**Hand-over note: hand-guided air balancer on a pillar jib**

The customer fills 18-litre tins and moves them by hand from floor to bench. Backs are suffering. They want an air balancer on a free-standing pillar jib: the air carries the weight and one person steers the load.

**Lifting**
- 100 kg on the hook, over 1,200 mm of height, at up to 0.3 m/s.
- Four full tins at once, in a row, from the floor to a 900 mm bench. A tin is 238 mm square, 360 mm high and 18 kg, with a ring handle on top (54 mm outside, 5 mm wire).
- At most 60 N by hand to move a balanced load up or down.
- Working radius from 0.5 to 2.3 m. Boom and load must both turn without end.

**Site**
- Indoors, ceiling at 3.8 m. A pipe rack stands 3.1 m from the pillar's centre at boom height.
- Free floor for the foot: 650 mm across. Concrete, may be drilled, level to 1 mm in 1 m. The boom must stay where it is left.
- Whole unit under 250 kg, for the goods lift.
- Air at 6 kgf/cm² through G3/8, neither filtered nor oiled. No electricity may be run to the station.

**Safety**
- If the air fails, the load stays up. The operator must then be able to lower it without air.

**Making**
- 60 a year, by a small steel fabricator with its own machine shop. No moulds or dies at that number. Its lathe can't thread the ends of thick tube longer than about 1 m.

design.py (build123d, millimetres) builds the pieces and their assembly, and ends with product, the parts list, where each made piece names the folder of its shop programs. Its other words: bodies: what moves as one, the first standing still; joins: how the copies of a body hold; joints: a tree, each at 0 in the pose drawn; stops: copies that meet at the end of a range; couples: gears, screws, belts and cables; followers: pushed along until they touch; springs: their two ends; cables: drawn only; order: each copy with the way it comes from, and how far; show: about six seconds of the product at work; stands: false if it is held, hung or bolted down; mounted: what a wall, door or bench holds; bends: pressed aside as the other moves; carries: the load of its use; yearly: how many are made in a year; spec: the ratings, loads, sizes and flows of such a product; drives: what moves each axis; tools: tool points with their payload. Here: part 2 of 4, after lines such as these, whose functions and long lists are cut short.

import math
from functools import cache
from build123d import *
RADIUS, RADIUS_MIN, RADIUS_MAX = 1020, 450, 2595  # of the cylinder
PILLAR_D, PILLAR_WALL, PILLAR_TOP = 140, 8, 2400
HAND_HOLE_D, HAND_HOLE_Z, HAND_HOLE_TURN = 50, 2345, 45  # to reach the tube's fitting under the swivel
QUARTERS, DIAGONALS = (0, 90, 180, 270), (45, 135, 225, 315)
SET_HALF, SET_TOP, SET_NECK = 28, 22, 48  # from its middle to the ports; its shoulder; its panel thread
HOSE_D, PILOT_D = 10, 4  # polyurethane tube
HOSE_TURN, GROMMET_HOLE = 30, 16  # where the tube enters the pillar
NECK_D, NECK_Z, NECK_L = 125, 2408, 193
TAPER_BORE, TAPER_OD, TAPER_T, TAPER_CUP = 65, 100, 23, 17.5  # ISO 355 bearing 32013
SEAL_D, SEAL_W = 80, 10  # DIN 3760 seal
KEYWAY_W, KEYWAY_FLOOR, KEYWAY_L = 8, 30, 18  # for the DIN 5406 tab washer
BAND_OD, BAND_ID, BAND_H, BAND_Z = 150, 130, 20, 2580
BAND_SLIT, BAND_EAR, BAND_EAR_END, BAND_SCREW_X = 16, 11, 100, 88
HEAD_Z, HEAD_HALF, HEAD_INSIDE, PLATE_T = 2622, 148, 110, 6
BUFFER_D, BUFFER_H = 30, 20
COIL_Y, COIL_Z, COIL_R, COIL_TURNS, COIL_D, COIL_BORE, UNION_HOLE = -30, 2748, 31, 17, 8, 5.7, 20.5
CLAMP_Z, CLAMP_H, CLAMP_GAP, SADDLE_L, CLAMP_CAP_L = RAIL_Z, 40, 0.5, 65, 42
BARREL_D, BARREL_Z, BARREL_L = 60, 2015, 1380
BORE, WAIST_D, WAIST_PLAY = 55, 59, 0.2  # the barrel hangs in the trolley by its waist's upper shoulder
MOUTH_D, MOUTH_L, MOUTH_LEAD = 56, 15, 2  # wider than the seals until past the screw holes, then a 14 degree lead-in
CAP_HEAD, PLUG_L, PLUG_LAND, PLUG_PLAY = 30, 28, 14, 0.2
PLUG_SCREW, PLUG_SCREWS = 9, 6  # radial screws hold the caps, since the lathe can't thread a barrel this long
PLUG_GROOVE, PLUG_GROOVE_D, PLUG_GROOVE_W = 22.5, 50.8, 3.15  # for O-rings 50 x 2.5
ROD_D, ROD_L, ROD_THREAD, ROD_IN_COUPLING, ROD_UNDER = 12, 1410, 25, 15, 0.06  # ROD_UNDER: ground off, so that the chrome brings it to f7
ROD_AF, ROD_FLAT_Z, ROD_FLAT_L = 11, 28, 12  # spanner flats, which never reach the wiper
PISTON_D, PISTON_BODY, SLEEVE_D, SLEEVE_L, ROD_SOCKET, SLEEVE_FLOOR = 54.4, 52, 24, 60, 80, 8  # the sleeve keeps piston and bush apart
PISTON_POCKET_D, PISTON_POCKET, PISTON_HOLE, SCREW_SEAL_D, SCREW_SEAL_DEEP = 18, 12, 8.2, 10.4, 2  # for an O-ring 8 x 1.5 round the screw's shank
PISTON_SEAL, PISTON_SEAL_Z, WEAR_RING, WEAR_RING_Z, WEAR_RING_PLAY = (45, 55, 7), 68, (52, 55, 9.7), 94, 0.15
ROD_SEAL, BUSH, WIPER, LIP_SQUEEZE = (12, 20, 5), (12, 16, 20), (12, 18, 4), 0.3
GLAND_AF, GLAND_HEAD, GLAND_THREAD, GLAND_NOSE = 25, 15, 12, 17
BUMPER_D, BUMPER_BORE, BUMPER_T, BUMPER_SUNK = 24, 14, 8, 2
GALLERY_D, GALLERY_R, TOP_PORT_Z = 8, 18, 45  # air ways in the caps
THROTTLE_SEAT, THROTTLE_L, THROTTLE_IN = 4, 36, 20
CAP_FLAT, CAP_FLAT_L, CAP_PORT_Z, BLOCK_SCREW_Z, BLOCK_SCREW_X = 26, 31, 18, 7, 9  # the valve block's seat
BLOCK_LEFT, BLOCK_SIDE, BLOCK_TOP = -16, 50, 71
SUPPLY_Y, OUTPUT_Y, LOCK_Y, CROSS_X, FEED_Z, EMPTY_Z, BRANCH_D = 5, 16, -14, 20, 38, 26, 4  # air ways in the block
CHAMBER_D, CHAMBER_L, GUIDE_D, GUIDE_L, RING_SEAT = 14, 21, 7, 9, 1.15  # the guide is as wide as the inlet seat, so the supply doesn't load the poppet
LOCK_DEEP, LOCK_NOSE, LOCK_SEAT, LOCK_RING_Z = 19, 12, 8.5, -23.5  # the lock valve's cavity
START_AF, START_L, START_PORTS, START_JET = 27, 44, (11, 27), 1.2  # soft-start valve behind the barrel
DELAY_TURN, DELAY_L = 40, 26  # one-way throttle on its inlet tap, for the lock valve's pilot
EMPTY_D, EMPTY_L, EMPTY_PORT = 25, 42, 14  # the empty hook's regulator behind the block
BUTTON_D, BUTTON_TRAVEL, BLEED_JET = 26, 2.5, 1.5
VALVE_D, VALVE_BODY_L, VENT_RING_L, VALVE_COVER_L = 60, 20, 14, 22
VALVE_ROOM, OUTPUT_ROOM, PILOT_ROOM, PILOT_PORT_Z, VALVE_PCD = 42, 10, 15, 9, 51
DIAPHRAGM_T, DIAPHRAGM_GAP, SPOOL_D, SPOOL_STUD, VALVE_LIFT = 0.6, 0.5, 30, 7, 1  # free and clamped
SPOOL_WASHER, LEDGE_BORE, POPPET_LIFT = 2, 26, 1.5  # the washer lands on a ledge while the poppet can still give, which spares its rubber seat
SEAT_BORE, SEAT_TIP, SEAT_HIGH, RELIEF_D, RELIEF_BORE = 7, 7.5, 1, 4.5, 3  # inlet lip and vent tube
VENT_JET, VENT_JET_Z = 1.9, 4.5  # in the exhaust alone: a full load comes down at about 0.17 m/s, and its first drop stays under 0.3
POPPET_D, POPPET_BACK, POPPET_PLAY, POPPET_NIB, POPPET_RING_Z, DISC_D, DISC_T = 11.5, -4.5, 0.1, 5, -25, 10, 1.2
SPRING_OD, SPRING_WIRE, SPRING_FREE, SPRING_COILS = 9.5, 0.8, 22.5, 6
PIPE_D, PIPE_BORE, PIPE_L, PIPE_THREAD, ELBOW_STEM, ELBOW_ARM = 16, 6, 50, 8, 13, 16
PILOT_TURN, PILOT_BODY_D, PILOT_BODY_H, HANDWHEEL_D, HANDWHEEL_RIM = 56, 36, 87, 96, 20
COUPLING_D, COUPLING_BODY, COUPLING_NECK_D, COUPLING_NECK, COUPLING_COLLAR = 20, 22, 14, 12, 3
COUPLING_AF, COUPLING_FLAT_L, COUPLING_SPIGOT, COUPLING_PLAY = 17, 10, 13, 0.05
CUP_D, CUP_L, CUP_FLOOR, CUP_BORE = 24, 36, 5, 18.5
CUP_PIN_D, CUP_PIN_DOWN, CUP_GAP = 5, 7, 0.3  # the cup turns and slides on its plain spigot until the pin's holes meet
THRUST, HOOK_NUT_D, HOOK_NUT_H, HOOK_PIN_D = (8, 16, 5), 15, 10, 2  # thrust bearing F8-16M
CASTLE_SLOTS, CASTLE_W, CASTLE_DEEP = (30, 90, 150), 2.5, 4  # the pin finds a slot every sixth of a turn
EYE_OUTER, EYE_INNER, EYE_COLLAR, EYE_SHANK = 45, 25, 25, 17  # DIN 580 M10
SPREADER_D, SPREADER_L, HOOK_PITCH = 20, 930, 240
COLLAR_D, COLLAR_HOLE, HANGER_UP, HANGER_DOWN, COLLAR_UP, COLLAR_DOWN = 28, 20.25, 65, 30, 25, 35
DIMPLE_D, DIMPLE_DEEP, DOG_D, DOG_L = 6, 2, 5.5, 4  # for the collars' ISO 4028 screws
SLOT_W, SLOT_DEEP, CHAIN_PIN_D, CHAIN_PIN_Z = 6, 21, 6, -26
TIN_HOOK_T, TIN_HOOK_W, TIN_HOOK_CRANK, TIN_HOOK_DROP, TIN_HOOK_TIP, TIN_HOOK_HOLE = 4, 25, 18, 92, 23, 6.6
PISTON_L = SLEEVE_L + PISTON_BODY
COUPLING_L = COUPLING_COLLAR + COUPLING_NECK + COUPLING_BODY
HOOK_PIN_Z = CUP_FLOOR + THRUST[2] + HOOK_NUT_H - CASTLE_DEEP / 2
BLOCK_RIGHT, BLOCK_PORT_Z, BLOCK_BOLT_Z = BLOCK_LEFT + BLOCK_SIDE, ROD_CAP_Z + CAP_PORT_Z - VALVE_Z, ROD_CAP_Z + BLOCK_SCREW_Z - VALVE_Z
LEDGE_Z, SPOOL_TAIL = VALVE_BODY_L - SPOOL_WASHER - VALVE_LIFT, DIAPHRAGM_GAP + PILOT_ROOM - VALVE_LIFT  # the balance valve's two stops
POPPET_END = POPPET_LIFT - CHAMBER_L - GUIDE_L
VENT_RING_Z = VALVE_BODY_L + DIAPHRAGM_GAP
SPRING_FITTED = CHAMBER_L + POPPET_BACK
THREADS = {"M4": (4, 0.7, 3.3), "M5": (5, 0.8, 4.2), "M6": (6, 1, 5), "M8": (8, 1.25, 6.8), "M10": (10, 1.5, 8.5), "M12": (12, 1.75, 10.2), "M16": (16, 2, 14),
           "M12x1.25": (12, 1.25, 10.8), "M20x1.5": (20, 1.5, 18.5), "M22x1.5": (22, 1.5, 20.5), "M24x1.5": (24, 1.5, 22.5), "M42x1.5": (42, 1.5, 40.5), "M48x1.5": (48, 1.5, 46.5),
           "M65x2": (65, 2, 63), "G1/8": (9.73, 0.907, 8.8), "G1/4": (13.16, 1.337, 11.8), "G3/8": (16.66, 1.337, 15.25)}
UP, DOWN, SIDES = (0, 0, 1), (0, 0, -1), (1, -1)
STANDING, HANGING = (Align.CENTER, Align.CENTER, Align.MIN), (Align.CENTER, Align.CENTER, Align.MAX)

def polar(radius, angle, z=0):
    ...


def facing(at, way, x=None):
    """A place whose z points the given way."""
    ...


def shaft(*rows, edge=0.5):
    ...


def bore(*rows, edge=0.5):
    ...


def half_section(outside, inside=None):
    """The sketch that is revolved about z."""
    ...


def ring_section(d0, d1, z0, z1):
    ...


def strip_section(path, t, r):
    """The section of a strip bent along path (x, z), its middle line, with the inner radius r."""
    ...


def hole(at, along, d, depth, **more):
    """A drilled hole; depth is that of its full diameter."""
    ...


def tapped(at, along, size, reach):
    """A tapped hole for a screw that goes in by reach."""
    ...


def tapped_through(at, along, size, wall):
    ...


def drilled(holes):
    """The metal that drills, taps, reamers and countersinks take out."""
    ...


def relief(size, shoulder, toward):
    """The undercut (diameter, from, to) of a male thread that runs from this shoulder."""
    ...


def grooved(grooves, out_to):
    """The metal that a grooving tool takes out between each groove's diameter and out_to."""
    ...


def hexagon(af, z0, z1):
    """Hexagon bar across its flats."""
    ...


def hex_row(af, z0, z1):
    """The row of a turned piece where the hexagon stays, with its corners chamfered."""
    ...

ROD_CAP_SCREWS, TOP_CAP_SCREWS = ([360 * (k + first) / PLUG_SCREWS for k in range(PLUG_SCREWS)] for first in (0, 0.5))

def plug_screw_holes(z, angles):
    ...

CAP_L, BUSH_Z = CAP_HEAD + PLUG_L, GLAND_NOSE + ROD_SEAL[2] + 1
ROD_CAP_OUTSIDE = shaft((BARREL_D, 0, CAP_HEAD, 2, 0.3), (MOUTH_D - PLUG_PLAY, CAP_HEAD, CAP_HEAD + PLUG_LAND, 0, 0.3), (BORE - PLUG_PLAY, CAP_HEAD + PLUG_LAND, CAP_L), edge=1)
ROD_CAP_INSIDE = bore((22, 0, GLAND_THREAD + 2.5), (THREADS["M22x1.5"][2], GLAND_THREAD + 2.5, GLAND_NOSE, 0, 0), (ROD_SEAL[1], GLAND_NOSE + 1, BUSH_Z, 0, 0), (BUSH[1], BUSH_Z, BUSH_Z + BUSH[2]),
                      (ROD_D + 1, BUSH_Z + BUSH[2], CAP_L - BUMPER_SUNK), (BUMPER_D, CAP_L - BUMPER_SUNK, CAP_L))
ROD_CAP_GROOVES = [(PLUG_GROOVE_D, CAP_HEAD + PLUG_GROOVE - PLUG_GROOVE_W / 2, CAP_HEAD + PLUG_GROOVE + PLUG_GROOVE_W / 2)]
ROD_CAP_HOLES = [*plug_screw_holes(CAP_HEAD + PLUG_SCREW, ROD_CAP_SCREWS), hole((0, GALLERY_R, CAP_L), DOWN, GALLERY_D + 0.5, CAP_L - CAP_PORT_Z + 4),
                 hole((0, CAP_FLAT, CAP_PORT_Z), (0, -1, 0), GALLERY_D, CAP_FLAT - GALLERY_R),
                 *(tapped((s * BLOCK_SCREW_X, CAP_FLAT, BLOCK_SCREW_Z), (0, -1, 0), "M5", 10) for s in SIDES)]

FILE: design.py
def make_rod_cap():
    with BuildPart() as cap:
        revolve(half_section(ROD_CAP_OUTSIDE, ROD_CAP_INSIDE), Axis.Z)
        add(grooved(ROD_CAP_GROOVES, BORE), mode=Mode.SUBTRACT)
        with Locations((0, CAP_FLAT, 0)):
            Box(BARREL_D, BARREL_D, CAP_FLAT_L, align=(Align.CENTER, Align.MIN, Align.MIN), mode=Mode.SUBTRACT)
        add(drilled(ROD_CAP_HOLES), mode=Mode.SUBTRACT)
    return cap.part


TOP_CAP_OUTSIDE = shaft((BORE - PLUG_PLAY, 0, PLUG_L - PLUG_LAND), (MOUTH_D - PLUG_PLAY, PLUG_L - PLUG_LAND, PLUG_L, 0.3, 0), (BARREL_D, PLUG_L, CAP_L, 0.3, 2), edge=1)
TOP_CAP_GROOVES = [(PLUG_GROOVE_D, PLUG_L - PLUG_GROOVE - PLUG_GROOVE_W / 2, PLUG_L - PLUG_GROOVE + PLUG_GROOVE_W / 2)]
TOP_THROTTLE_DEEP = BARREL_D / 2 - GALLERY_R + 6
TOP_CAP_RECESS = hole((0, 0, 0), UP, BUMPER_D, BUMPER_SUNK, flat=True)
TOP_CAP_HOLES = [*plug_screw_holes(PLUG_L - PLUG_SCREW, TOP_CAP_SCREWS), hole((-GALLERY_R, 0, 0), UP, GALLERY_D, TOP_PORT_Z),
                 {**tapped((-BARREL_D / 2, 0, TOP_PORT_Z), (1, 0, 0), "M8", 10), "depth": TOP_THROTTLE_DEEP}, hole((-BARREL_D / 2 + TOP_THROTTLE_DEEP, 0, TOP_PORT_Z), (1, 0, 0), THROTTLE_SEAT, GALLERY_R - 4),
                 tapped((0, BARREL_D / 2, TOP_PORT_Z), (0, -1, 0), "G1/4", 8), hole((0, BARREL_D / 4 + 3, TOP_PORT_Z), (0, -1, 0), GALLERY_D, BARREL_D / 4 + 4)]


def make_top_cap():
    """The room over the piston breathes through a throttle, which damps a steady rise, and a silencer. It can't hold back the rod if a load drops off, so loads are set down before they are unhooked."""
    with BuildPart() as cap:
        revolve(half_section(TOP_CAP_OUTSIDE), Axis.Z)
        add(grooved(TOP_CAP_GROOVES, BORE), mode=Mode.SUBTRACT)
        add(drilled([TOP_CAP_RECESS, *TOP_CAP_HOLES]), mode=Mode.SUBTRACT)
    return cap.part


GLAND_OUTSIDE = shaft(hex_row(GLAND_AF, -GLAND_HEAD, 0), (22, 0, GLAND_THREAD, 0, 0.8), (ROD_SEAL[1] - 0.1, GLAND_THREAD, GLAND_NOSE))
GLAND_GROOVES = [relief("M22x1.5", 0, 1)]
GLAND_INSIDE = bore((WIPER[1], -GLAND_HEAD, WIPER[2] - GLAND_HEAD), (ROD_D + 0.3, WIPER[2] - GLAND_HEAD, GLAND_NOSE), edge=0.3)


def make_gland():
    with BuildPart() as gland:
        revolve(half_section(GLAND_OUTSIDE, GLAND_INSIDE), Axis.Z)
        add(hexagon(GLAND_AF, -GLAND_HEAD, GLAND_NOSE), mode=Mode.INTERSECT)
        add(grooved(GLAND_GROOVES, GLAND_AF), mode=Mode.SUBTRACT)
    return gland.part


def make_bumper():
    with BuildPart() as bumper:
        with BuildSketch():
            Circle(BUMPER_D / 2 - 0.1)
            Circle(BUMPER_BORE / 2, mode=Mode.SUBTRACT)
        extrude(amount=BUMPER_T)
    return bumper.part


SLEEVE_TOP = ROD_SOCKET + SLEEVE_FLOOR
SLEEVE_OUTSIDE = shaft((SLEEVE_D - 0.05, 0, SLEEVE_TOP), edge=0.8)
SLEEVE_HOLES = [hole((0, 0, 0), UP, ROD_D + 0.1, ROD_SOCKET, flat=True, countersink=ROD_D + 1.5), hole((0, 0, SLEEVE_TOP), DOWN, PISTON_HOLE, SLEEVE_FLOOR + 1)]


def make_piston_sleeve():
    """Steel, since the rod's narrow end bears on its floor: 360 MPa with the screw at 15 N m. The aluminium piston gets only the sleeve's whole face."""
    with BuildPart() as sleeve:
        revolve(half_section(SLEEVE_OUTSIDE), Axis.Z)
        add(drilled(SLEEVE_HOLES), mode=Mode.SUBTRACT)
    return sleeve.part


PISTON_OUTSIDE, PISTON_SEAT = shaft((PISTON_D, SLEEVE_L, PISTON_L), edge=1), PISTON_L - PISTON_POCKET
PISTON_GROOVES = [(PISTON_SEAL[0], PISTON_SEAL_Z, PISTON_SEAL_Z + PISTON_SEAL[2] + 1), (WEAR_RING[0] - WEAR_RING_PLAY, WEAR_RING_Z, WEAR_RING_Z + WEAR_RING[2] + 0.3)]
PISTON_RECESS = hole((0, 0, SLEEVE_L), UP, SLEEVE_D, SLEEVE_TOP - SLEEVE_L, flat=True)
PISTON_HOLES = [hole((0, 0, PISTON_L), DOWN, PISTON_HOLE, PISTON_L - SLEEVE_TOP + 1), hole((0, 0, PISTON_L), DOWN, PISTON_POCKET_D, PISTON_POCKET, flat=True),
                hole((0, 0, PISTON_L), DOWN, SCREW_SEAL_D, PISTON_POCKET + SCREW_SEAL_DEEP, flat=True)]


def make_piston():
    with BuildPart() as piston:
        revolve(half_section(PISTON_OUTSIDE), Axis.Z)
        add(grooved(PISTON_GROOVES, BORE), mode=Mode.SUBTRACT)
        add(drilled([PISTON_RECESS, *PISTON_HOLES]), mode=Mode.SUBTRACT)
    return piston.part


ROD_HOLES = [tapped((0, 0, ROD_L), DOWN, "M8", 19)]


def spanner_flats(af, z0, z1):
    """The metal that leaves two flats, facing +y and -y."""
    return [Pos(0, s * af, z0) * Solid.make_box(2 * af, af, z1 - z0).translate((-af, -af / 2, 0)) for s in SIDES]


def make_piston_rod():
    """Quenched and tempered as sold, 900 MPa at yield, for the swing of a full load when the trolley meets its buffer. M12x1.25 at its foot. The chrome is polished to Ra 0.2."""
    with BuildPart() as rod:
        revolve(half_section(shaft((ROD_D, 0, ROD_THREAD, 0.8, 0), (ROD_D - ROD_UNDER, ROD_THREAD, ROD_L, 0, 0.8))), Axis.Z)
        add(spanner_flats(ROD_AF, ROD_FLAT_Z, ROD_FLAT_Z + ROD_FLAT_L), mode=Mode.SUBTRACT)
        add(drilled(ROD_HOLES), mode=Mode.SUBTRACT)
    return rod.part


# ---------------------------------------------------------------- Valve block and balance valve
VALVE_SCREWS = [polar(VALVE_PCD / 2, a)[:2] for a in DIAGONALS]
BLOCK_HALF, RIGHT, LEFT = BLOCK_SIDE / 2, (1, 0, 0), (-1, 0, 0)
PLUG_BALL, PLUG_BORE = 8, 7.94
GUIDE = hole((BLOCK_LEFT + CHAMBER_L, 0, 0), RIGHT, GUIDE_D - 0.2, GUIDE_L, flat=True, ream=GUIDE_D, countersink=GUIDE_D + 1)
BLOCK_HOLES = [
    # supply: in at the top, down to the poppet's chamber, with branches to the two regulators
    tapped((0, SUPPLY_Y, BLOCK_TOP), DOWN, "G3/8", 8), hole((0, SUPPLY_Y, BLOCK_TOP), DOWN, GALLERY_D, BLOCK_TOP - 2),
    tapped((BLOCK_RIGHT, SUPPLY_Y, FEED_Z), LEFT, "G1/4", 8), hole((BLOCK_RIGHT, SUPPLY_Y, FEED_Z), LEFT, BRANCH_D, BLOCK_RIGHT),
    tapped((0, BLOCK_HALF, EMPTY_Z), (0, -1, 0), "G1/8", 6), hole((0, BLOCK_HALF, EMPTY_Z), (0, -1, 0), BRANCH_D, BLOCK_HALF - SUPPLY_Y),
    # the balance valve's face
    hole((BLOCK_LEFT, 0, 0), RIGHT, CHAMBER_D, CHAMBER_L, flat=True), hole((BLOCK_LEFT, 0, 0), RIGHT, CHAMBER_D + 3.5, RING_SEAT, flat=True),
    hole((BLOCK_LEFT, OUTPUT_Y, 0), RIGHT, GALLERY_D, CROSS_X - BLOCK_LEFT), hole((BLOCK_LEFT, OUTPUT_Y, 0), RIGHT, GALLERY_D + 3.5, RING_SEAT, flat=True),
    *(tapped((BLOCK_LEFT, y, z), RIGHT, "M4", 8) for y, z in VALVE_SCREWS),
    # output: across to the lock valve's waist, past the back of the poppet's guide; the soft-start valve senses it at the mouth
    tapped((CROSS_X, BLOCK_HALF, 0), (0, -1, 0), "G1/8", 6), hole((CROSS_X, BLOCK_HALF, 0), (0, -1, 0), GALLERY_D, BLOCK_HALF - LOCK_Y),
    hole((BLOCK_LEFT + CHAMBER_L + GUIDE_L, 0, 0), RIGHT, 3, CROSS_X - BLOCK_LEFT - CHAMBER_L - GUIDE_L),
    # the lock valve's thread and its nose's seat, cut in one setting
    {**tapped((BLOCK_RIGHT, LOCK_Y, 0), LEFT, "G3/8", 8), "depth": LOCK_DEEP}, hole((BLOCK_RIGHT, LOCK_Y, 0), LEFT, LOCK_NOSE - 0.2, LOCK_DEEP + LOCK_SEAT, ream=LOCK_NOSE),
    # the load's air: from the nose up to the cylinder and the lowering valve
    hole((BLOCK_RIGHT, LOCK_Y, 0), LEFT, GALLERY_D, BLOCK_RIGHT), hole((0, LOCK_Y, BLOCK_TOP), DOWN, PLUG_BALL - 0.3, BLOCK_TOP, ream=PLUG_BORE),
    tapped((BLOCK_LEFT, LOCK_Y, BLOCK_PORT_Z), RIGHT, "G1/8", 6), hole((BLOCK_LEFT, LOCK_Y, BLOCK_PORT_Z), RIGHT, BRANCH_D, -BLOCK_LEFT),
    hole((0, -BLOCK_HALF, BLOCK_PORT_Z), (0, 1, 0), GALLERY_D, BLOCK_HALF + LOCK_Y), hole((0, -BLOCK_HALF, BLOCK_PORT_Z), (0, 1, 0), GALLERY_D + 3.5, RING_SEAT, flat=True),
    *(hole((s * BLOCK_SCREW_X, -BLOCK_HALF, BLOCK_BOLT_Z), (0, 1, 0), 5.5, BLOCK_SIDE + 1) for s in SIDES)]


def make_valve_block():
    with BuildPart() as block:
        with Locations((BLOCK_LEFT, 0, -BLOCK_HALF)):
            Box(BLOCK_SIDE, BLOCK_SIDE, BLOCK_TOP + BLOCK_HALF, align=(Align.MIN, Align.CENTER, Align.MIN))
        for cut in drilled([*BLOCK_HOLES, GUIDE]):
            add(cut, mode=Mode.SUBTRACT)
    return block.part


def valve_screw_holes(length):
    return [hole((x, y, 0), UP, 4.3, length + 1) for x, y in VALVE_SCREWS]


VALVE_BODY_OUTSIDE = [(SEAT_TIP, -SEAT_HIGH), (SEAT_TIP + 2 * SEAT_HIGH, 0), *shaft((VALVE_D, 0, VALVE_BODY_L))]  # with the inlet's lip
VALVE_BODY_INSIDE = bore((SEAT_BORE, -SEAT_HIGH, VALVE_BODY_L - OUTPUT_ROOM, 0, 0), (LEDGE_BORE, VALVE_BODY_L - OUTPUT_ROOM, LEDGE_Z), (VALVE_ROOM, LEDGE_Z, VALVE_BODY_L))
VALVE_BODY_HOLES = [*valve_screw_holes(VALVE_BODY_L), hole((-OUTPUT_Y, 0, 0), UP, GALLERY_D, LEDGE_Z + 1)]


def make_valve_body():
    """The outlet cuts through the ledge, so the air passes while the diaphragm's washer lies on it."""
    with BuildPart() as body:
        revolve(half_section(VALVE_BODY_OUTSIDE, VALVE_BODY_INSIDE), Axis.Z)
        add(drilled(VALVE_BODY_HOLES), mode=Mode.SUBTRACT)
    return body.part


VALVE_WALL = (VALVE_D - VALVE_ROOM) / 2
VENT_RING_OUTSIDE, VENT_RING_INSIDE = shaft((VALVE_D, 0, VENT_RING_L)), bore((VALVE_ROOM, 0, VENT_RING_L))
VENT_RING_HOLES = [*valve_screw_holes(VENT_RING_L), tapped((0, VALVE_D / 2, VENT_RING_L / 2), (0, -1, 0), "G1/8", VALVE_WALL + 1.5)]


def make_vent_ring():
    with BuildPart() as ring:
        revolve(half_section(VENT_RING_OUTSIDE, VENT_RING_INSIDE), Axis.Z)
        add(drilled(VENT_RING_HOLES), mode=Mode.SUBTRACT)
    return ring.part


VALVE_COVER_OUTSIDE = shaft((VALVE_D, 0, VALVE_COVER_L, 0.5, 0.7))
VALVE_COVER_ROOM = hole((0, 0, 0), UP, VALVE_ROOM, PILOT_ROOM, flat=True, countersink=VALVE_ROOM + 1)
VALVE_COVER_HOLES = [*valve_screw_holes(VALVE_COVER_L), *(tapped((0, s * VALVE_D / 2, PILOT_PORT_Z), (0, -s, 0), "G1/8", VALVE_WALL + 1.5) for s in SIDES)]


def make_valve_cover():
    with BuildPart() as cover:
        revolve(half_section(VALVE_COVER_OUTSIDE), Axis.Z)
        add(drilled([VALVE_COVER_ROOM, *VALVE_COVER_HOLES]), mode=Mode.SUBTRACT)
    return cover.part


def make_diaphragm():
    with BuildPart() as diaphragm:
        with BuildSketch():
            Circle(VALVE_D / 2)
            Circle(8.2 / 2, mode=Mode.SUBTRACT)
            with Locations(*VALVE_SCREWS):
                Circle(4.2 / 2, mode=Mode.SUBTRACT)
        extrude(amount=DIAPHRAGM_T)
    return diaphragm.part


RELIEF_TIP = -VENT_RING_Z - SEAT_HIGH
SPOOL_OUTSIDE = shaft((RELIEF_D, RELIEF_TIP, -SPOOL_STUD), (8, -SPOOL_STUD, 0), (SPOOL_D, 0, VENT_RING_L), (8, VENT_RING_L, VENT_RING_L + SPOOL_TAIL))
SPOOL_BORE = hole((0, 0, RELIEF_TIP), UP, RELIEF_BORE, VENT_JET_Z + VENT_JET / 2 - RELIEF_TIP)
SPOOL_VENT = hole((0, SPOOL_D / 2, VENT_JET_Z), (0, -1, 0), VENT_JET, SPOOL_D / 2)


def make_diaphragm_piston():
    """Pilot pressure pushes its tube onto the poppet; more pressure in the cylinder lifts it off, and air leaves through its bore."""
    with BuildPart() as spool:
        revolve(half_section(SPOOL_OUTSIDE), Axis.Z)
        add(drilled([SPOOL_BORE, SPOOL_VENT]), mode=Mode.SUBTRACT)
    return spool.part


POPPET_FACE = -SEAT_HIGH - 0.2
POPPET_OUTSIDE = shaft((POPPET_NIB, POPPET_END, POPPET_END + 1), (GUIDE_D - POPPET_PLAY, POPPET_END + 1, POPPET_BACK), (POPPET_D, POPPET_BACK, POPPET_FACE), edge=0.2)
POPPET_GROOVE = (4.35, POPPET_RING_Z - 1, POPPET_RING_Z + 1)  # for an O-ring 4.5 x 1.5, greased and lightly squeezed
POPPET_RECESS = hole((0, 0, POPPET_FACE), DOWN, DISC_D, POPPET_FACE + SEAT_HIGH + DISC_T, flat=True)


def make_poppet():
    """Balanced: its tail runs sealed in a guide with the output behind it. The bias spring shuts it against its O-ring's drag."""
    with BuildPart() as poppet:
        revolve(half_section(POPPET_OUTSIDE), Axis.Z)
        add(grooved([POPPET_GROOVE], POPPET_D) + drilled([POPPET_RECESS]), mode=Mode.SUBTRACT)
    return poppet.part


def make_poppet_disc():
    """The soft seat of both the inlet's lip and the vent tube."""
    with BuildPart() as disc:
        with BuildSketch():
            Circle(DISC_D / 2 - 0.05)
        extrude(amount=DISC_T)
    return disc.part


def make_bias_spring():
    with BuildPart() as spring:
        revolve(ring_section(SPRING_OD - 2 * SPRING_WIRE, SPRING_OD, 0, SPRING_FITTED), Axis.Z)
    return spring.part


PIPE_OUTSIDE = shaft((THREADS["G1/4"][0], 0, PIPE_THREAD, 1, 0), (PIPE_D, PIPE_THREAD, PIPE_L - PIPE_THREAD, 0.3, 0.3), (THREADS["G1/4"][0], PIPE_L - PIPE_THREAD, PIPE_L, 0, 1))
PIPE_GROOVES = [relief("G1/4", PIPE_THREAD, -1), relief("G1/4", PIPE_L - PIPE_THREAD, 1)]
PIPE_HOLE = hole((0, 0, PIPE_L), DOWN, PIPE_BORE, PIPE_L + 1)


def make_feed_pipe():
    with BuildPart() as pipe:
        revolve(half_section(PIPE_OUTSIDE), Axis.Z)
        add(grooved(PIPE_GROOVES, PIPE_D) + drilled([PIPE_HOLE]), mode=Mode.SUBTRACT)
    return pipe.part


# ---------------------------------------------------------------- Swivel and spreader
COUPLING_OUTSIDE = shaft((CUP_BORE - COUPLING_PLAY, -COUPLING_SPIGOT, 0), (CUP_D - 2, 0, COUPLING_COLLAR + COUPLING_NECK / 2), (COUPLING_D, COUPLING_COLLAR + COUPLING_NECK / 2, COUPLING_L))
COUPLING_GROOVE, COUPLING_SCREW_Z = (COUPLING_NECK_D, COUPLING_COLLAR, COUPLING_COLLAR + COUPLING_NECK), COUPLING_L - COUPLING_FLAT_L
COUPLING_SOCKET = tapped((0, 0, COUPLING_L), DOWN, "M12x1.25", ROD_IN_COUPLING)
COUPLING_LOCK = tapped((COUPLING_D / 2, 0, COUPLING_SCREW_Z), LEFT, "M4", 5.5)
COUPLING_PIN = hole((0, CUP_BORE / 2, -CUP_GAP - CUP_PIN_DOWN), (0, -1, 0), CUP_PIN_D, CUP_BORE + 1)


def make_coupling():
    """The rod's nut is jammed against it at 35 N m, with a spanner on its flats."""
    with BuildPart() as coupling:
        revolve(half_section(COUPLING_OUTSIDE), Axis.Z)
        add(grooved([COUPLING_GROOVE], CUP_D) + spanner_flats(COUPLING_AF, COUPLING_L - COUPLING_FLAT_L, COUPLING_L), mode=Mode.SUBTRACT)
        add(drilled([COUPLING_SOCKET, COUPLING_LOCK, COUPLING_PIN]), mode=Mode.SUBTRACT)
    return coupling.part


CUP_OUTSIDE = shaft((CUP_D, 0, CUP_L, 4, 0.5))
CUP_INSIDE = bore((THRUST[0] + 0.1, 0, CUP_FLOOR, 0.3, 0), (THRUST[1] + 0.1, CUP_FLOOR, CUP_FLOOR + 3), (CUP_BORE, CUP_FLOOR + 3, CUP_L), edge=0.3)
CUP_HOLES = [hole((0, CUP_D / 2, HOOK_PIN_Z), (0, -1, 0), HOOK_PIN_D + 1, CUP_D + 1),  # the nut's pin goes in here, and grease
             hole((0, CUP_D / 2, CUP_L - CUP_PIN_DOWN), (0, -1, 0), CUP_PIN_D, CUP_D + 1)]


def make_swivel_cup():
    with BuildPart() as cup:
        revolve(half_section(CUP_OUTSIDE, CUP_INSIDE), Axis.Z)
        add(drilled(CUP_HOLES), mode=Mode.SUBTRACT)
    return cup.part


HOOK_NUT_OUTSIDE = shaft((HOOK_NUT_D, 0, HOOK_NUT_H))
HOOK_NUT_THREAD = tapped_through((0, 0, HOOK_NUT_H), DOWN, "M8", HOOK_NUT_H)


def make_hook_nut():
    """Castellated: a pin spanner turns it from above, and the pin in the hook's shank lies in a slot."""
    with BuildPart() as nut:
        revolve(half_section(HOOK_NUT_OUTSIDE), Axis.Z)
        add(drilled([HOOK_NUT_THREAD]), mode=Mode.SUBTRACT)
        with Locations(*[Location((0, 0, HOOK_NUT_H), (0, 0, a)) for a in CASTLE_SLOTS]):
            Box(HOOK_NUT_D + 2, CASTLE_W, CASTLE_DEEP, align=HANGING, mode=Mode.SUBTRACT)
    return nut.part


SPREADER_OUTSIDE, HOOK_PLACES = shaft((SPREADER_D, -SPREADER_L / 2, SPREADER_L / 2), edge=1), [(k - 1.5) * HOOK_PITCH for k in range(4)]
SPREADER_HOLES = [hole((0, SPREADER_D / 2, 0), (0, -1, 0), CHAIN_PIN_D, SPREADER_D + 1),  # the hanger's pin, on the neutral axis
                  *(hole((-SPREADER_D / 2, 0, z), RIGHT, DIMPLE_D, DIMPLE_DEEP) for z in HOOK_PLACES)]


def make_spreader_bar():
    with BuildPart() as bar:
        revolve(half_section(SPREADER_OUTSIDE), Axis.Z)
        add(drilled(SPREADER_HOLES), mode=Mode.SUBTRACT)
    return bar.part


BAR_HOLE = hole((COLLAR_D / 2, 0, 0), LEFT, COLLAR_HOLE, COLLAR_D + 1)
HANGER_OUTSIDE = shaft((COLLAR_D, -HANGER_DOWN, HANGER_UP, 3, 1))
HANGER_THREAD, HANGER_PIN_HOLE = tapped((0, 0, HANGER_UP), DOWN, "M10", EYE_SHANK), hole((0, COLLAR_D / 2, 0), (0, -1, 0), CHAIN_PIN_D, COLLAR_D + 1)


def make_hanger():
    with BuildPart() as hanger:
        revolve(half_section(HANGER_OUTSIDE), Axis.Z)
        add(drilled([HANGER_THREAD, HANGER_PIN_HOLE, BAR_HOLE]), mode=Mode.SUBTRACT)
    return hanger.part


COLLAR_OUTSIDE = shaft((COLLAR_D, -COLLAR_DOWN, COLLAR_UP, 4, 6))
COLLAR_SCREW = tapped((0, 0, COLLAR_UP), DOWN, "M8", COLLAR_UP - SPREADER_D / 2 + 1)
COLLAR_PIN_HOLE = hole((COLLAR_D / 2, 0, CHAIN_PIN_Z), LEFT, CHAIN_PIN_D, COLLAR_D + 1)


def make_collar():
    with BuildPart() as collar:
        revolve(half_section(COLLAR_OUTSIDE), Axis.Z)
        with Locations((0, 0, -COLLAR_DOWN)):
            Box(SLOT_W, COLLAR_D + 2, SLOT_DEEP, align=STANDING, mode=Mode.SUBTRACT)
        add(drilled([COLLAR_SCREW, BAR_HOLE, COLLAR_PIN_HOLE]), mode=Mode.SUBTRACT)
    return collar.part


TIN_HOOK_PATH = [(0, 11), (0, -20), (-TIN_HOOK_CRANK, -46), (-TIN_HOOK_CRANK, -TIN_HOOK_DROP), (TIN_HOOK_CRANK, -TIN_HOOK_DROP), (TIN_HOOK_CRANK, TIN_HOOK_TIP - TIN_HOOK_DROP)]
TIN_HOOK_HOLES, TIN_HOOK_CORNER = [hole((TIN_HOOK_T, 0, 0), LEFT, TIN_HOOK_HOLE, 2 * TIN_HOOK_T)], 8


def make_tin_hook():
    with BuildPart() as hook:
        extrude(strip_section(TIN_HOOK_PATH, TIN_HOOK_T, TIN_HOOK_T), TIN_HOOK_W / 2, both=True)
        fillet([e for e in hook.edges().filter_by(Axis.X) if abs(e.length - TIN_HOOK_T) < 0.01], TIN_HOOK_CORNER)
        add(drilled(TIN_HOOK_HOLES), mode=Mode.SUBTRACT)
    return hook.part


# ---------------------------------------------------------------- Standard parts
HEX_HEADS = {6: (10, 4), 8: (13, 5.3), 10: (16, 6.4), 12: (18, 7.5)}  # ISO 4017: across flats, height
CAP_HEADS = {4: (7, 3), 5: (8.5, 4), 6: (10, 5), 8: (13, 6), 12: (18, 10)}  # ISO 4762: diameter, key
BUTTON_HEADS = {5: (9.5, 3), 6: (10.5, 4), 10: (17.5, 6)}  # ISO 7380: diameter, key


def shank(d, length):
    return Solid.revolve(half_section(shaft((d, -length, 0, min(0.6, d / 9), 0))), 360, Axis.Z)


@cache
def make_hex_bolt(d, length):
    af, high = HEX_HEADS[d]
    with BuildPart() as bolt:
        revolve(half_section(shaft((1.16 * af, 0, high, 0.08 * af, 0.08 * af))), Axis.Z)
        add(hexagon(af, 0, high), mode=Mode.INTERSECT)
        add(shank(d, length))
    return bolt.part


@cache
def make_cap_screw(d, length):
    head, key = CAP_HEADS[d]
    with BuildPart() as screw:
        revolve(half_section(shaft((head, 0, d, 0, d / 10))), Axis.Z)
        add(hexagon(key, 0.45 * d, d), mode=Mode.SUBTRACT)
        add(shank(d, length))
    return screw.part


@cache
def make_button_screw(d, length):
    (head, key), high = BUTTON_HEADS[d], 0.55 * d
    with BuildPart() as screw:
        with BuildSketch(Plane.XZ):
            with BuildLine():
                Polyline((0.62 * key, high), (0, high), (0, 0), (head / 2, 0), (head / 2, 0.15 * high))
                RadiusArc((head / 2, 0.15 * high), (0.62 * key, high), -0.6 * head)
            make_face()
        revolve(axis=Axis.Z)
        add(hexagon(key, 0.35 * high, high), mode=Mode.SUBTRACT)
        add(shank(d, length))
    return screw.part


@cache
def make_countersunk_screw(d, length):
    with BuildPart() as screw:
        revolve(half_section([(0.8 * d, -length), (d, d / 10 - length), (d, -0.62 * d), (2.24 * d, 0)]), Axis.Z)
        add(hexagon(0.6 * d, -0.44 * d, 0), mode=Mode.SUBTRACT)
    return screw.part


@cache
def make_set_screw(d, length, point, point_l):
    """It stands on its point."""
    with BuildPart() as screw:
        revolve(half_section(shaft((point, 0, point_l, 0, 0), (d, point_l, length), edge=d / 10)), Axis.Z)
        add(hexagon(d / 2, length - d / 2, length), mode=Mode.SUBTRACT)
    return screw.part


@cache
def make_nut(d, af, high):
    with BuildPart() as nut:
        revolve(half_section(shaft((1.16 * af, 0, high, *[min(0.08 * af, high / 4)] * 2)), [(d, 0), (d, high)]), Axis.Z)
        add(hexagon(af, 0, high), mode=Mode.INTERSECT)
    return nut.part


@cache
def make_nylon_nut(d, af, high):
    with BuildPart() as nut:
        add(make_nut(d, af, high))
        revolve(half_section([(0.94 * af, high), (0.8 * af, high + 0.3 * d)], [(d, high), (d, high + 0.3 * d)]), Axis.Z)
    return nut.part


@cache
def make_spring_pin(d, length):
    """ISO 8752, as it sits in its drilled hole; the slot faces +x."""
    with BuildPart() as pin:
        revolve(half_section([(0.8 * d, 0), (d, 0.2 * d), (d, length - 0.2 * d), (0.8 * d, length)], [(0.6 * d, 0), (0.6 * d, length)]), Axis.Z)
        Box(d, 0.12 * d, length, align=(Align.MIN, Align.CENTER, Align.MIN), mode=Mode.SUBTRACT)
    return pin.part


@cache
def make_ring(d0, d1, high):
    """Washers, shims, bushes and plain rings."""
    with BuildPart() as ring:
        revolve(ring_section(d0, d1, 0, high), Axis.Z)
    return ring.part


@cache
def make_pin(d, length):
    with BuildPart() as pin:
        revolve(half_section(shaft((d, 0, length), edge=d / 10)), Axis.Z)
    return pin.part


@cache
def make_o_ring(d, cord):
    with BuildPart() as ring:
        Torus((d + cord) / 2, cord / 2)
    return ring.part


def make_ball(d):
    with BuildPart() as ball:
        Sphere(d / 2)
    return ball.part


@cache
def make_inner_ring(d, outside, wide):
    with BuildPart() as ring:
        revolve(half_section(shaft((d + 0.32 * (outside - d), 0, wide), edge=0), bore((d, 0, wide), edge=0.3)), Axis.Z)
    return ring.part


@cache
def make_outer_ring(d, outside, wide):
    """With its two seals, which lie below the rings' faces."""
    lip, land = d + 0.32 * (outside - d) + 0.1, d + 0.72 * (outside - d)
    with BuildPart() as ring:
        revolve(half_section(shaft((outside, 0, wide), edge=0.3), bore((land, 0, 0.3), (lip, 0.3, wide - 0.3), (land, wide - 0.3, wide), edge=0)), Axis.Z)
    return ring.part


@cache
def make_circlip(groove, wide, t):
    """DIN 471 if wide is positive, else DIN 472."""
    r = groove / 2
    with BuildPart() as clip:
        with BuildSketch():
            Circle(max(r, r + wide))
            Circle(min(r, r + wide), mode=Mode.SUBTRACT)
            Rectangle(0.22 * groove, groove, align=(Align.CENTER, Align.MAX), mode=Mode.SUBTRACT)
            with Locations(*[polar(r + 0.9 * wide, s * 22 - 90) for s in SIDES]):
                Circle(0.85 * abs(wide))
                Circle(0.4 * abs(wide), mode=Mode.SUBTRACT)
        extrude(amount=t)
    return clip.part

TAPER_APEX, TAPER_ANGLE, ROLLER_LEAN, ROLLERS, ROLLER_L, ROLLER_AT = -161, 15, 13.6, 27, 14, 176


def raceway(angle, z):
    return (2 * (z - TAPER_APEX) * math.tan(math.radians(angle)), z)


@cache
def make_bearing_cup():
    with BuildPart() as cup:
        revolve(half_section(shaft((TAPER_OD, 0, TAPER_CUP, 1.2, 0.3)), [raceway(TAPER_ANGLE + 0.01, z) for z in (0, TAPER_CUP)]), Axis.Z)
    return cup.part


@cache
def make_bearing_cone():
    half = TAPER_ANGLE - ROLLER_LEAN
    (d0, z0), (d1, z1) = raceway(ROLLER_LEAN - half + 0.05, 4), raceway(ROLLER_LEAN - half + 0.05, 18.5)
    with BuildPart() as cone:
        revolve(half_section([(d0 + 2, 0), (d0 + 2, z0 - 0.5), (d0, z0), (d1, z1), (d1 + 5, z1 - 0.3), (d1 + 5, TAPER_T)], bore((TAPER_BORE, 0, TAPER_T, 0.3, 1.2))), Axis.Z)
        with Locations(*[Rot(0, 0, 360 * k / ROLLERS) * Pos(0, 0, TAPER_APEX) * Rot(0, ROLLER_LEAN, 0) * Pos(0, 0, ROLLER_AT) for k in range(ROLLERS)]):
            Cone(*[(ROLLER_AT + s * ROLLER_L / 2) * math.tan(math.radians(half)) for s in (-1, 1)], ROLLER_L)
    return cone.part


def make_shaft_seal():
    room = TAPER_OD - SEAL_D
    case = [(0.93, 0), (1, 0.1), (1, 0.9), (0.93, 1), (0.76, 1), (0.72, 0.95), (0.72, 0.28)]
    lip = [(0.3, 0.28), (0.25, 0.42), (0.3, 0.56), (0.41, 0.62), (0.41, 0.72), (0.36, 0.8), (0.36, 0.88), (0.3, 0.95), (0.23, 0.95), (0, 0.72), (0.2, 0.28), (0.22, 0)]
    with BuildPart() as seal:
        revolve(half_section(*[[(SEAL_D + a * room, b * SEAL_W) for a, b in side] for side in (case, lip[::-1])]), Axis.Z)
    return seal.part


LOCKNUT_D, LOCKNUT_H, TAB_T, TAB_W, TAB_RING, TAB_TIPS = 85, 12, 1.5, 7, 79, 92


def make_locknut():
    with BuildPart() as nut:
        revolve(half_section(shaft((LOCKNUT_D, 0, LOCKNUT_H, 0.5, 3.5)), bore((TAPER_BORE, 0, LOCKNUT_H), edge=0)), Axis.Z)
        with PolarLocations(LOCKNUT_D / 2, 4):
            Box(6, TAB_W, LOCKNUT_H, align=STANDING, mode=Mode.SUBTRACT)
    return nut.part


def make_tab_washer():
    with BuildPart() as washer:
        with BuildSketch():
            Circle(TAB_RING / 2)
            with PolarLocations(TAB_RING / 2 - 1, 16, 360 / 17, 360 * 16 / 17):
                Rectangle((TAB_TIPS - TAB_RING) / 2 + 1, TAB_W - 0.4, align=(Align.MIN, Align.CENTER))
            with Locations((TAB_RING / 2, 0)):
                Rectangle(4.5, TAB_W - 0.4)
            Circle(TAPER_BORE / 2 + 0.1, mode=Mode.SUBTRACT)
            with Locations((KEYWAY_FLOOR + 0.2, 0)):
                Rectangle(4, KEYWAY_W - 0.3, align=(Align.MIN, Align.CENTER))
        extrude(amount=TAB_T)
        with Locations((LOCKNUT_D / 2 - 2, 0, 0)):  # the tab that is bent into the nut's slot
            Box(TAB_T, TAB_W - 0.4, 6, align=HANGING)
    return washer.part


def make_brake_lining():
    with BuildPart() as lining:
        revolve(ring_section(NECK_D, BAND_ID, 0, BAND_H), Axis.Z)
        Box(BAND_OD, BAND_SLIT, BAND_H, align=(Align.MIN, Align.CENTER, Align.MIN), mode=Mode.SUBTRACT)
    return lining.part


@cache
def make_u_cup(d0, d1, high):
    """Low-friction seal; its thin lips open toward +z and are drawn free, into the faces that they press on."""
    lip = 1 + LIP_SQUEEZE / (d1 - d0)
    outer = [(0.9, 0), (0.94, 0.06), (0.92, 0.35), (lip, 0.8), (lip, 0.9), (0.98, 1), (0.88, 1), (0.76, 0.45), (0.55, 0.35)]
    with BuildPart() as seal:
        revolve(half_section([(d0 + a * (d1 - d0), b * high) for a, b in outer], [(d1 - a * (d1 - d0), b * high) for a, b in outer]), Axis.Z)
    return seal.part


def make_wiper():
    d0, d1, high = WIPER
    with BuildPart() as wiper:
        revolve(half_section([(d0 + 1.5, -2), (d0 + 3, 0), (d1, 0), (d1, high)], [(d0 - LIP_SQUEEZE, -2), (d0 - LIP_SQUEEZE, -1), (d0 + 1.5, 1), (d0 + 1.5, high)]), Axis.Z)
    return wiper.part


def make_wear_ring():
    with BuildPart() as ring:
        revolve(ring_section(WEAR_RING[0] - WEAR_RING_PLAY, WEAR_RING[1] - WEAR_RING_PLAY, 0, WEAR_RING[2]), Axis.Z, 357)
    return ring.part


def make_grommet():
    with BuildPart() as grommet:
        revolve(half_section(shaft((GROMMET_HOLE + 1.6, -PILLAR_WALL - 3, -PILLAR_WALL - 0.8), (GROMMET_HOLE, -PILLAR_WALL - 0.8, 0), (GROMMET_HOLE + 5, 0, 2.5)), bore((HOSE_D + 2, -PILLAR_WALL - 3, 2.5))), Axis.Z)
    return grommet.part


def make_blanking_plug():
    """Soft, so it takes the pillar's curve; the pillar's axis is z."""
    outer, inner = PILLAR_D / 2, PILLAR_D / 2 - PILLAR_WALL
    with BuildPart() as plug:
        for d, r0, r1 in ((HAND_HOLE_D + 8, outer, outer + 2), (HAND_HOLE_D, inner, outer), (HAND_HOLE_D + 1.6, inner - 2, inner)):
            add(Solid.make_cylinder(d / 2, PILLAR_D, Plane.YZ) & Solid.revolve(ring_section(2 * r0, 2 * r1, -d, d), 360, Axis.Z).rotate(Axis.Z, 180))
        add(Solid.make_cylinder(HAND_HOLE_D / 2 - 3, outer - 6, Plane.YZ), mode=Mode.SUBTRACT)
    return plug.part


@cache
def make_buffer():
    with BuildPart() as buffer:
        Cylinder(BUFFER_D / 2, BUFFER_H - 2, align=STANDING)
        fillet(buffer.edges().sort_by(Axis.Z)[-1], 3)
    return buffer.part


@cache
def make_buffer_stud():
    with BuildPart() as stud:
        Cylinder(BUFFER_D / 2 - 0.3, 2, align=STANDING)
        add(shank(8, 20))
    return stud.part


# Push-in fittings: tube, thread length, across flats, hexagon height, body diameter, reach, bore
FITTINGS = {"G3/8": (HOSE_D, 8, 20, 6, 18, 24, 7), "G1/8": (PILOT_D, 6, 13, 5, 10.5, 18, 2.8), "M5": (PILOT_D, 4, 8, 4, 8, 16, 2.5)}


def elbow_height(size):
    return FITTINGS[size][3] + FITTINGS[size][4] / 2 + 2


@cache
def make_straight_fitting(size):
    tube, thread, af, hex_h, body, reach, way = FITTINGS[size]
    with BuildPart() as fitting:
        revolve(half_section(shaft((THREADS[size][0], -thread, 0), (body, 0, reach - 3), (tube + 1.5, reach - 3, reach - 2), (tube + 3.5, reach - 2, reach))), Axis.Z)
        add(hexagon(af, 0, hex_h))
        add(drilled([hole((0, 0, reach), DOWN, tube + 0.2, reach - 4, flat=True), hole((0, 0, reach), DOWN, way, reach + thread)]), mode=Mode.SUBTRACT)
    return fitting.part


@cache
def make_elbow_fitting(size, jet=None):
    tube, thread, af, hex_h, body, reach, way = FITTINGS[size]
    high = elbow_height(size)
    with BuildPart() as fitting:
        revolve(half_section(shaft((THREADS[size][0], -thread, 0), (body - 0.4, 0, high + body / 2 + 0.5, 0, body / 5))), Axis.Z)
        add(hexagon(af, 0, hex_h))
        with Locations(facing((0, 0, high), RIGHT)):
            Cylinder(body / 2 - 0.6, reach - 3, align=STANDING)
            Cylinder(tube / 2 + 1, reach, align=STANDING)
        add(drilled([hole((reach, 0, high), LEFT, tube + 0.2, reach - body / 4, flat=True), hole((reach, 0, high), LEFT, way - 0.3, reach), hole((0, 0, -thread), UP, way, thread + high + 1)]), mode=Mode.SUBTRACT)
        if jet:
            revolve(ring_section(jet, way + 1, -thread, 2 - thread), Axis.Z)
    return fitting.part


UNION_THREAD, UNION_HEAD = 20, 18


@cache
def make_bulkhead_union():
    with BuildPart() as union:
        revolve(half_section(shaft((20, -UNION_THREAD, 0), (17, 0, UNION_HEAD)), bore((HOSE_D + 0.2, -UNION_THREAD, -3), (7, -3, 1), (COIL_D, 1, UNION_HEAD), edge=0)), Axis.Z)
        add(make_nut(17, 24, 5))
    return union.part


COIL_START, COIL_END = HEAD_HALF + 1, RADIUS - SADDLE_L - 1


def make_recoil_hose():
    """Self-coiling tube with a straight tail at each end; its turns hang on the guide wire."""
    length, tail, count = COIL_END - COIL_START, UNION_HEAD + 4, 8 * COIL_TURNS
    swell = lambda k: COIL_R * math.sin(math.pi / 2 * min(1, k / 4, (count - k) / 4))
    turns = [polar(swell(k), 45 * k, tail + 20 + (length - 2 * tail - 40) * k / count) for k in range(1, count)]
    straight = [0, tail / 3, 2 * tail / 3, tail]
    with BuildPart() as hose:
        with BuildLine():
            Spline(*[(0, 0, z) for z in straight], *turns, *[(0, 0, length - z) for z in straight[::-1]], tangents=(UP, UP))
        with BuildSketch():
            Circle(COIL_D / 2)
        sweep()
    return hose.part


@cache
def make_street_elbow():
    major = THREADS["G1/4"][0]
    with BuildPart() as elbow:
        revolve(half_section(shaft((major, -PIPE_THREAD, 0), (19, 0, ELBOW_STEM + 10, 0.5, 4))), Axis.Z)
        with Locations(facing((0, 0, ELBOW_STEM), RIGHT)):
            Cylinder(9, ELBOW_ARM, align=STANDING)
        add(drilled([hole((ELBOW_ARM, 0, ELBOW_STEM), LEFT, major, PIPE_THREAD + 2, flat=True), hole((ELBOW_ARM, 0, ELBOW_STEM), LEFT, 6, ELBOW_ARM), hole((0, 0, -PIPE_THREAD), UP, 7, PIPE_THREAD + ELBOW_STEM + 2)]), mode=Mode.SUBTRACT)
    return elbow.part


@cache
def make_pipe_elbow():
    major = THREADS["G1/4"][0]
    with BuildPart() as elbow:
        revolve(half_section(shaft((19, -ELBOW_ARM, 10, 0.5, 4))), Axis.Z)
        with Locations(facing((0, 0, 0), RIGHT)):
            Cylinder(9, ELBOW_ARM, align=STANDING)
        add(drilled([hole((ELBOW_ARM, 0, 0), LEFT, major, PIPE_THREAD + 1, flat=True), hole((ELBOW_ARM, 0, 0), LEFT, 6, ELBOW_ARM),
                     hole((0, 0, -ELBOW_ARM), UP, major, PIPE_THREAD + 1, flat=True), hole((0, 0, -ELBOW_ARM), UP, 7, ELBOW_ARM + 2)]), mode=Mode.SUBTRACT)
    return elbow.part


# ---------------------------------------------------------------- Bought valves and instruments
def make_filter_regulator():
    with BuildPart() as body:
        Box(2 * SET_HALF, 2 * SET_HALF, 2 * SET_TOP)
        fillet(body.edges().filter_by(Axis.Z), 12)
        revolve(half_section(shaft((52, -42, -SET_TOP, 2, 0), (SET_NECK, -SET_TOP, 42, 0, 1), (38, 42, 50))), Axis.Z)
        add(drilled([*(hole((0, s * SET_HALF, 0), (0, -s, 0), THREADS["G3/8"][0], 11, flat=True) for s in SIDES), hole((0, SET_HALF, 0), (0, -1, 0), 9, 2 * SET_HALF),
                     hole((SET_HALF, 0, 0), LEFT, THREADS["G1/4"][0], 14, flat=True), hole((SET_HALF, 0, 0), LEFT, 3, SET_HALF), hole((0, 0, -36), UP, 12, 10, flat=True), hole((0, 0, -36), UP, 8, 36),
                     hole((0, 0, -42), UP, 42, 6, flat=True), hole((0, 0, 50), DOWN, 10, 20, flat=True)]), mode=Mode.SUBTRACT)
    return body.part


def make_filter_knob():
    with BuildPart() as knob:
        revolve(half_section([(10, 36), (10, 50), (42, 50), (45, 56), (45, 88), (41, 95), (32, 98)]), Axis.Z)
        with Locations((0, 0, 62)):
            with PolarLocations(23.5, 12):
                Cylinder(2.5, 40, align=STANDING, mode=Mode.SUBTRACT)
    return knob.part


def make_filter_bowl():
    with BuildPart() as bowl:
        Cylinder(22.5, 78, align=HANGING)
        fillet(bowl.edges().sort_by(Axis.Z)[0], 14)
        Cylinder(5, 90, align=HANGING)  # drain
        Cylinder(21, 5, align=STANDING)
        Cylinder(19, 128, mode=Mode.SUBTRACT)
    return bowl.part


def make_filter_element():
    with BuildPart() as element:
        revolve(half_section([(30, -40), (30, -38), (20, -34), (20, 6), (12, 6), (12, 14)], [(0, -40), (0, -34), (8, -34), (8, 14)]), Axis.Z)
    return element.part


def make_panel_nut():
    with BuildPart() as nut:
        revolve(half_section(shaft((60, 0, 9), edge=1), bore((SET_NECK, 0, 9), edge=0)), Axis.Z)
        with PolarLocations(31, 12):
            Cylinder(2.5, 9, align=STANDING, mode=Mode.SUBTRACT)
    return nut.part


GAUGE_D, GAUGE_NECK, GAUGE_DEPTH = 63, 8, 27.5
DIAL_Z = GAUGE_NECK + GAUGE_DEPTH - 5


def make_gauge_case():
    with BuildPart() as case:
        revolve(half_section(shaft((THREADS["G1/4"][0], -11, GAUGE_NECK), (GAUGE_D - 2, GAUGE_NECK, DIAL_Z - 1, 2, 0), (GAUGE_D, DIAL_Z - 1, DIAL_Z + 5), edge=0.7)), Axis.Z)
        Box(14, 14, GAUGE_NECK, align=STANDING)
        add(drilled([hole((0, 0, DIAL_Z + 5), DOWN, GAUGE_D - 9, 5, flat=True), hole((0, 0, DIAL_Z), DOWN, 2, 5)]), mode=Mode.SUBTRACT)
    return case.part


def make_gauge_dial():
    with BuildPart() as dial:
        with BuildSketch(Plane.XY.offset(DIAL_Z)):
            Circle(GAUGE_D / 2 - 4.6)
            Circle(1.5, mode=Mode.SUBTRACT)
            with PolarLocations(0.36 * GAUGE_D, 21, -45, 270, endpoint=True):
                Rectangle(4, 0.7, mode=Mode.SUBTRACT)
        extrude(amount=0.5)
    return dial.part


def make_gauge_pointer():
    with BuildPart() as pointer:
        with BuildSketch(Plane.XY.offset(DIAL_Z + 0.5)):
            Circle(3)
            Polygon((-1.5, -8), (1.5, -8), (0.3, 21), (-0.3, 21), align=None, rotation=-27)
        extrude(amount=0.8)
        extrude(Pos(0, 0, DIAL_Z + 0.5) * Face(Wire.make_circle(1)), -4)
    return pointer.part


COCK_L, COCK_AF, COCK_BORE, COCK_BALL, COCK_NECK = 34, 21, 8, 11.2, 17
COCK_MIDDLE = COCK_L / 2 - 4.5


def make_cock_body():
    major = THREADS["G3/8"][0]
    with BuildPart() as body:
        revolve(half_section(shaft((major, -9, 0), (COCK_AF - 1, 0, COCK_L))), Axis.Z)
        add([hexagon(COCK_AF, 0, 5), hexagon(COCK_AF, COCK_L - 11, COCK_L)])
        with Locations(facing((0, 0, COCK_MIDDLE), RIGHT)):
            Cylinder(5, COCK_NECK, align=STANDING)
            Cylinder(2.55, COCK_NECK, align=STANDING, mode=Mode.SUBTRACT)
            Sphere(COCK_BALL / 2 + 0.05, mode=Mode.SUBTRACT)
        add(drilled([hole((0, 0, COCK_L), DOWN, major, 10, flat=True), hole((0, 0, COCK_L), DOWN, COCK_BORE - 1, COCK_L + 9)]), mode=Mode.SUBTRACT)
    return body.part


def make_cock_handle():
    with BuildPart() as handle:
        Sphere(COCK_BALL / 2)
        Cylinder(2.5, COCK_NECK + 1, align=STANDING)
        add(drilled([hole((-COCK_BALL, 0, 0), RIGHT, COCK_BORE - 1, 2 * COCK_BALL)]), mode=Mode.SUBTRACT)
        with BuildSketch(Plane.XY.offset(COCK_NECK + 0.3)):
            Circle(5)
            SlotOverall(24, 5.5)
        extrude(amount=10)
    return handle.part


def make_top_silencer():
    with BuildPart() as silencer:
        revolve(half_section(shaft((THREADS["G1/4"][0], -8, 1), (32, 1, 23), edge=1), [(7, -8), (7, 16), (0, 16), (0, 23)]), Axis.Z)
        fillet(silencer.edges().filter_by(GeomType.CIRCLE).group_by(Axis.Z)[-1], 2)
        add(drilled([hole(polar(16, a, 12), polar(-1, a), 4, 13) for a in range(0, 360, 60)]), mode=Mode.SUBTRACT)
    return silencer.part


def make_vent_silencer():
    with BuildPart() as silencer:
        revolve(half_section([(THREADS["G1/8"][0], -6), (THREADS["G1/8"][0], 0), (10, 0), (10, 5), (7, 15)], [(4, -6), (4, 15)]), Axis.Z)
        add(make_nut(9, 12, 4))
    return silencer.part


def make_throttle_needle():
    """Its tip is at z = 0; the slotted end stands out. The cone shuts on the cap's seat before the knob meets its locknut."""
    with BuildPart() as needle:
        revolve(half_section([(1, 0), (4.5, 3), (4.5, THROTTLE_IN - 8), (8, THROTTLE_IN - 8), (8, THROTTLE_L - 0.5), (7, THROTTLE_L)]), Axis.Z)
        with Locations((0, 0, THROTTLE_L)):
            Box(10, 1.2, 4, mode=Mode.SUBTRACT)
    return needle.part


def make_throttle_knob():
    with BuildPart() as knob:
        revolve(half_section(shaft((14, 0, 5), (26, 5, 16), edge=1.5), [(8, 0), (8, 10), (0, 10), (0, 16)]), Axis.Z)
        with Locations((0, 0, 5)):
            with PolarLocations(14, 10):
                Cylinder(2.2, 12, align=STANDING, mode=Mode.SUBTRACT)
    return knob.part


LOCK_BODY_D, LOCK_BODY_L = 32, 32


def make_lock_valve():
    """Air always passes from waist to nose, so a dip in the supply can't break a lift. It passes back only while the pilot port has 4.8 bar, just over what 100 kg need."""
    end = 1 - LOCK_DEEP - LOCK_SEAT
    with BuildPart() as valve:
        revolve(half_section(shaft((LOCK_NOSE - 0.1, end, -LOCK_DEEP), (11, -LOCK_DEEP, -8), (THREADS["G3/8"][0], -8, 0), (24, 0, 10), (LOCK_BODY_D, 10, LOCK_BODY_L, 3, 2), edge=0.4)), Axis.Z)
        add(hexagon(27, 0, 7))
        add(grooved([(9.5, LOCK_RING_Z - 1, LOCK_RING_Z + 1)], LOCK_NOSE), mode=Mode.SUBTRACT)
        add(drilled([hole((0, 0, end), UP, 7, 15), hole((0, 6, CROSS_X - BLOCK_RIGHT), (0, -1, 0), 6, 12), hole((0, LOCK_BODY_D / 2, 21), (0, -1, 0), 5, 8, flat=True)]), mode=Mode.SUBTRACT)
    return valve.part


def make_start_valve():
    """Until the cylinder has 1 bar, which only a load gives it, the supply comes through a jet alone: an empty hook rises at 0.4 m/s, whatever is set."""
    major = THREADS["G3/8"][0]
    with BuildPart() as valve:
        revolve(half_section(shaft((major, -8, 0), hex_row(START_AF, 0, START_L))), Axis.Z)
        add(hexagon(START_AF, -8, START_L), mode=Mode.INTERSECT)
        add(drilled([hole((0, 0, START_L), DOWN, major, 10, flat=True), hole((0, 0, START_L), DOWN, GALLERY_D, START_L + 8),  # drawn open
                     *(hole((0, START_AF / 2, z), (0, -1, 0), 5, 6, flat=True) for z in START_PORTS)]), mode=Mode.SUBTRACT)
    return valve.part


def make_delay_valve():
    """Its needle is set so that the lock opens 1.5 s after the air comes on, when the balance valve has its pressure again. The way back is free, so the lock shuts at once."""
    top = elbow_height("M5") + FITTINGS["M5"][4] / 2
    with BuildPart() as valve:
        add(make_elbow_fitting("M5"))  # drawn open
        revolve(half_section(shaft((3, top, DELAY_L - 4), (5, DELAY_L - 4, DELAY_L), edge=0.3)), Axis.Z)
        add(hexagon(6, top, top + 3))
    return valve.part


def make_empty_regulator():
    """Set once, by the screw in its end, to the 0.3 bar that float the bare spreader."""
    with BuildPart() as body:
        revolve(half_section(shaft((THREADS["G1/8"][0], -6, 0), (13, 0, 6), (EMPTY_D, 6, EMPTY_L - 14, 1, 4), (12, EMPTY_L - 14, EMPTY_L - 5), (5, EMPTY_L - 5, EMPTY_L))), Axis.Z)
        add(hexagon(14, 0, 6))
        add(drilled([hole((0, 0, -6), UP, BRANCH_D, 12), hole((EMPTY_D / 2, 0, EMPTY_PORT), LEFT, 5, 6, flat=True)]), mode=Mode.SUBTRACT)
    return body.part


BLEED_L, BLEED_ROOM = 12, (4, 9)


def make_bleed_valve():
    """Its spring shuts it. Held open, it lowers a load at 0.1 m/s, with or without supply, and empties the cylinder for service."""
    with BuildPart() as body:
        revolve(half_section(shaft((THREADS["G1/8"][0], -6, 0), (13, 0, BLEED_L))), Axis.Z)
        add(hexagon(14, 0, 5))
        revolve(half_section([(7.2, BLEED_ROOM[0]), (7.2, BLEED_ROOM[1]), (5.1, BLEED_ROOM[1]), (5.1, BLEED_L)]), Axis.Z, mode=Mode.SUBTRACT)
        add(drilled([hole((0, 0, -6), UP, BLEED_JET, 8), hole((6.5, 0, 7), LEFT, 2, 4)]), mode=Mode.SUBTRACT)
    return body.part


def make_bleed_button():
    under = BLEED_L + BUTTON_TRAVEL + 0.5
    with BuildPart() as button:
        revolve(half_section(shaft((7, BLEED_ROOM[0] + BUTTON_TRAVEL, BLEED_ROOM[1]), (5, BLEED_ROOM[1], under), (BUTTON_D, under, under + 9), edge=0)), Axis.Z)
        fillet(button.edges().filter_by(GeomType.CIRCLE).sort_by(Axis.Z)[-1], 6)
    return button.part


PILOT_FOOT, PILOT_OUT_Z = -10, 2


def make_pilot_regulator():
    r = PILOT_BODY_D / 2
    with BuildPart() as body:
        revolve(half_section(shaft((PILOT_BODY_D + 4, PILOT_FOOT, 14), (PILOT_BODY_D, 14, PILOT_FOOT + PILOT_BODY_H), edge=1)), Axis.Z)
        fillet(body.edges().filter_by(GeomType.CIRCLE).group_by(Axis.Z)[-1], 1.5)
        add(drilled([hole((-r - 2, 0, 0), RIGHT, THREADS["G1/4"][0], PIPE_THREAD + 3, flat=True), hole((0, r + 2, PILOT_OUT_Z), (0, -1, 0), 5, 8, flat=True), hole((0, 0, PILOT_FOOT), UP, 10.1, 20, flat=True)]), mode=Mode.SUBTRACT)
    return body.part
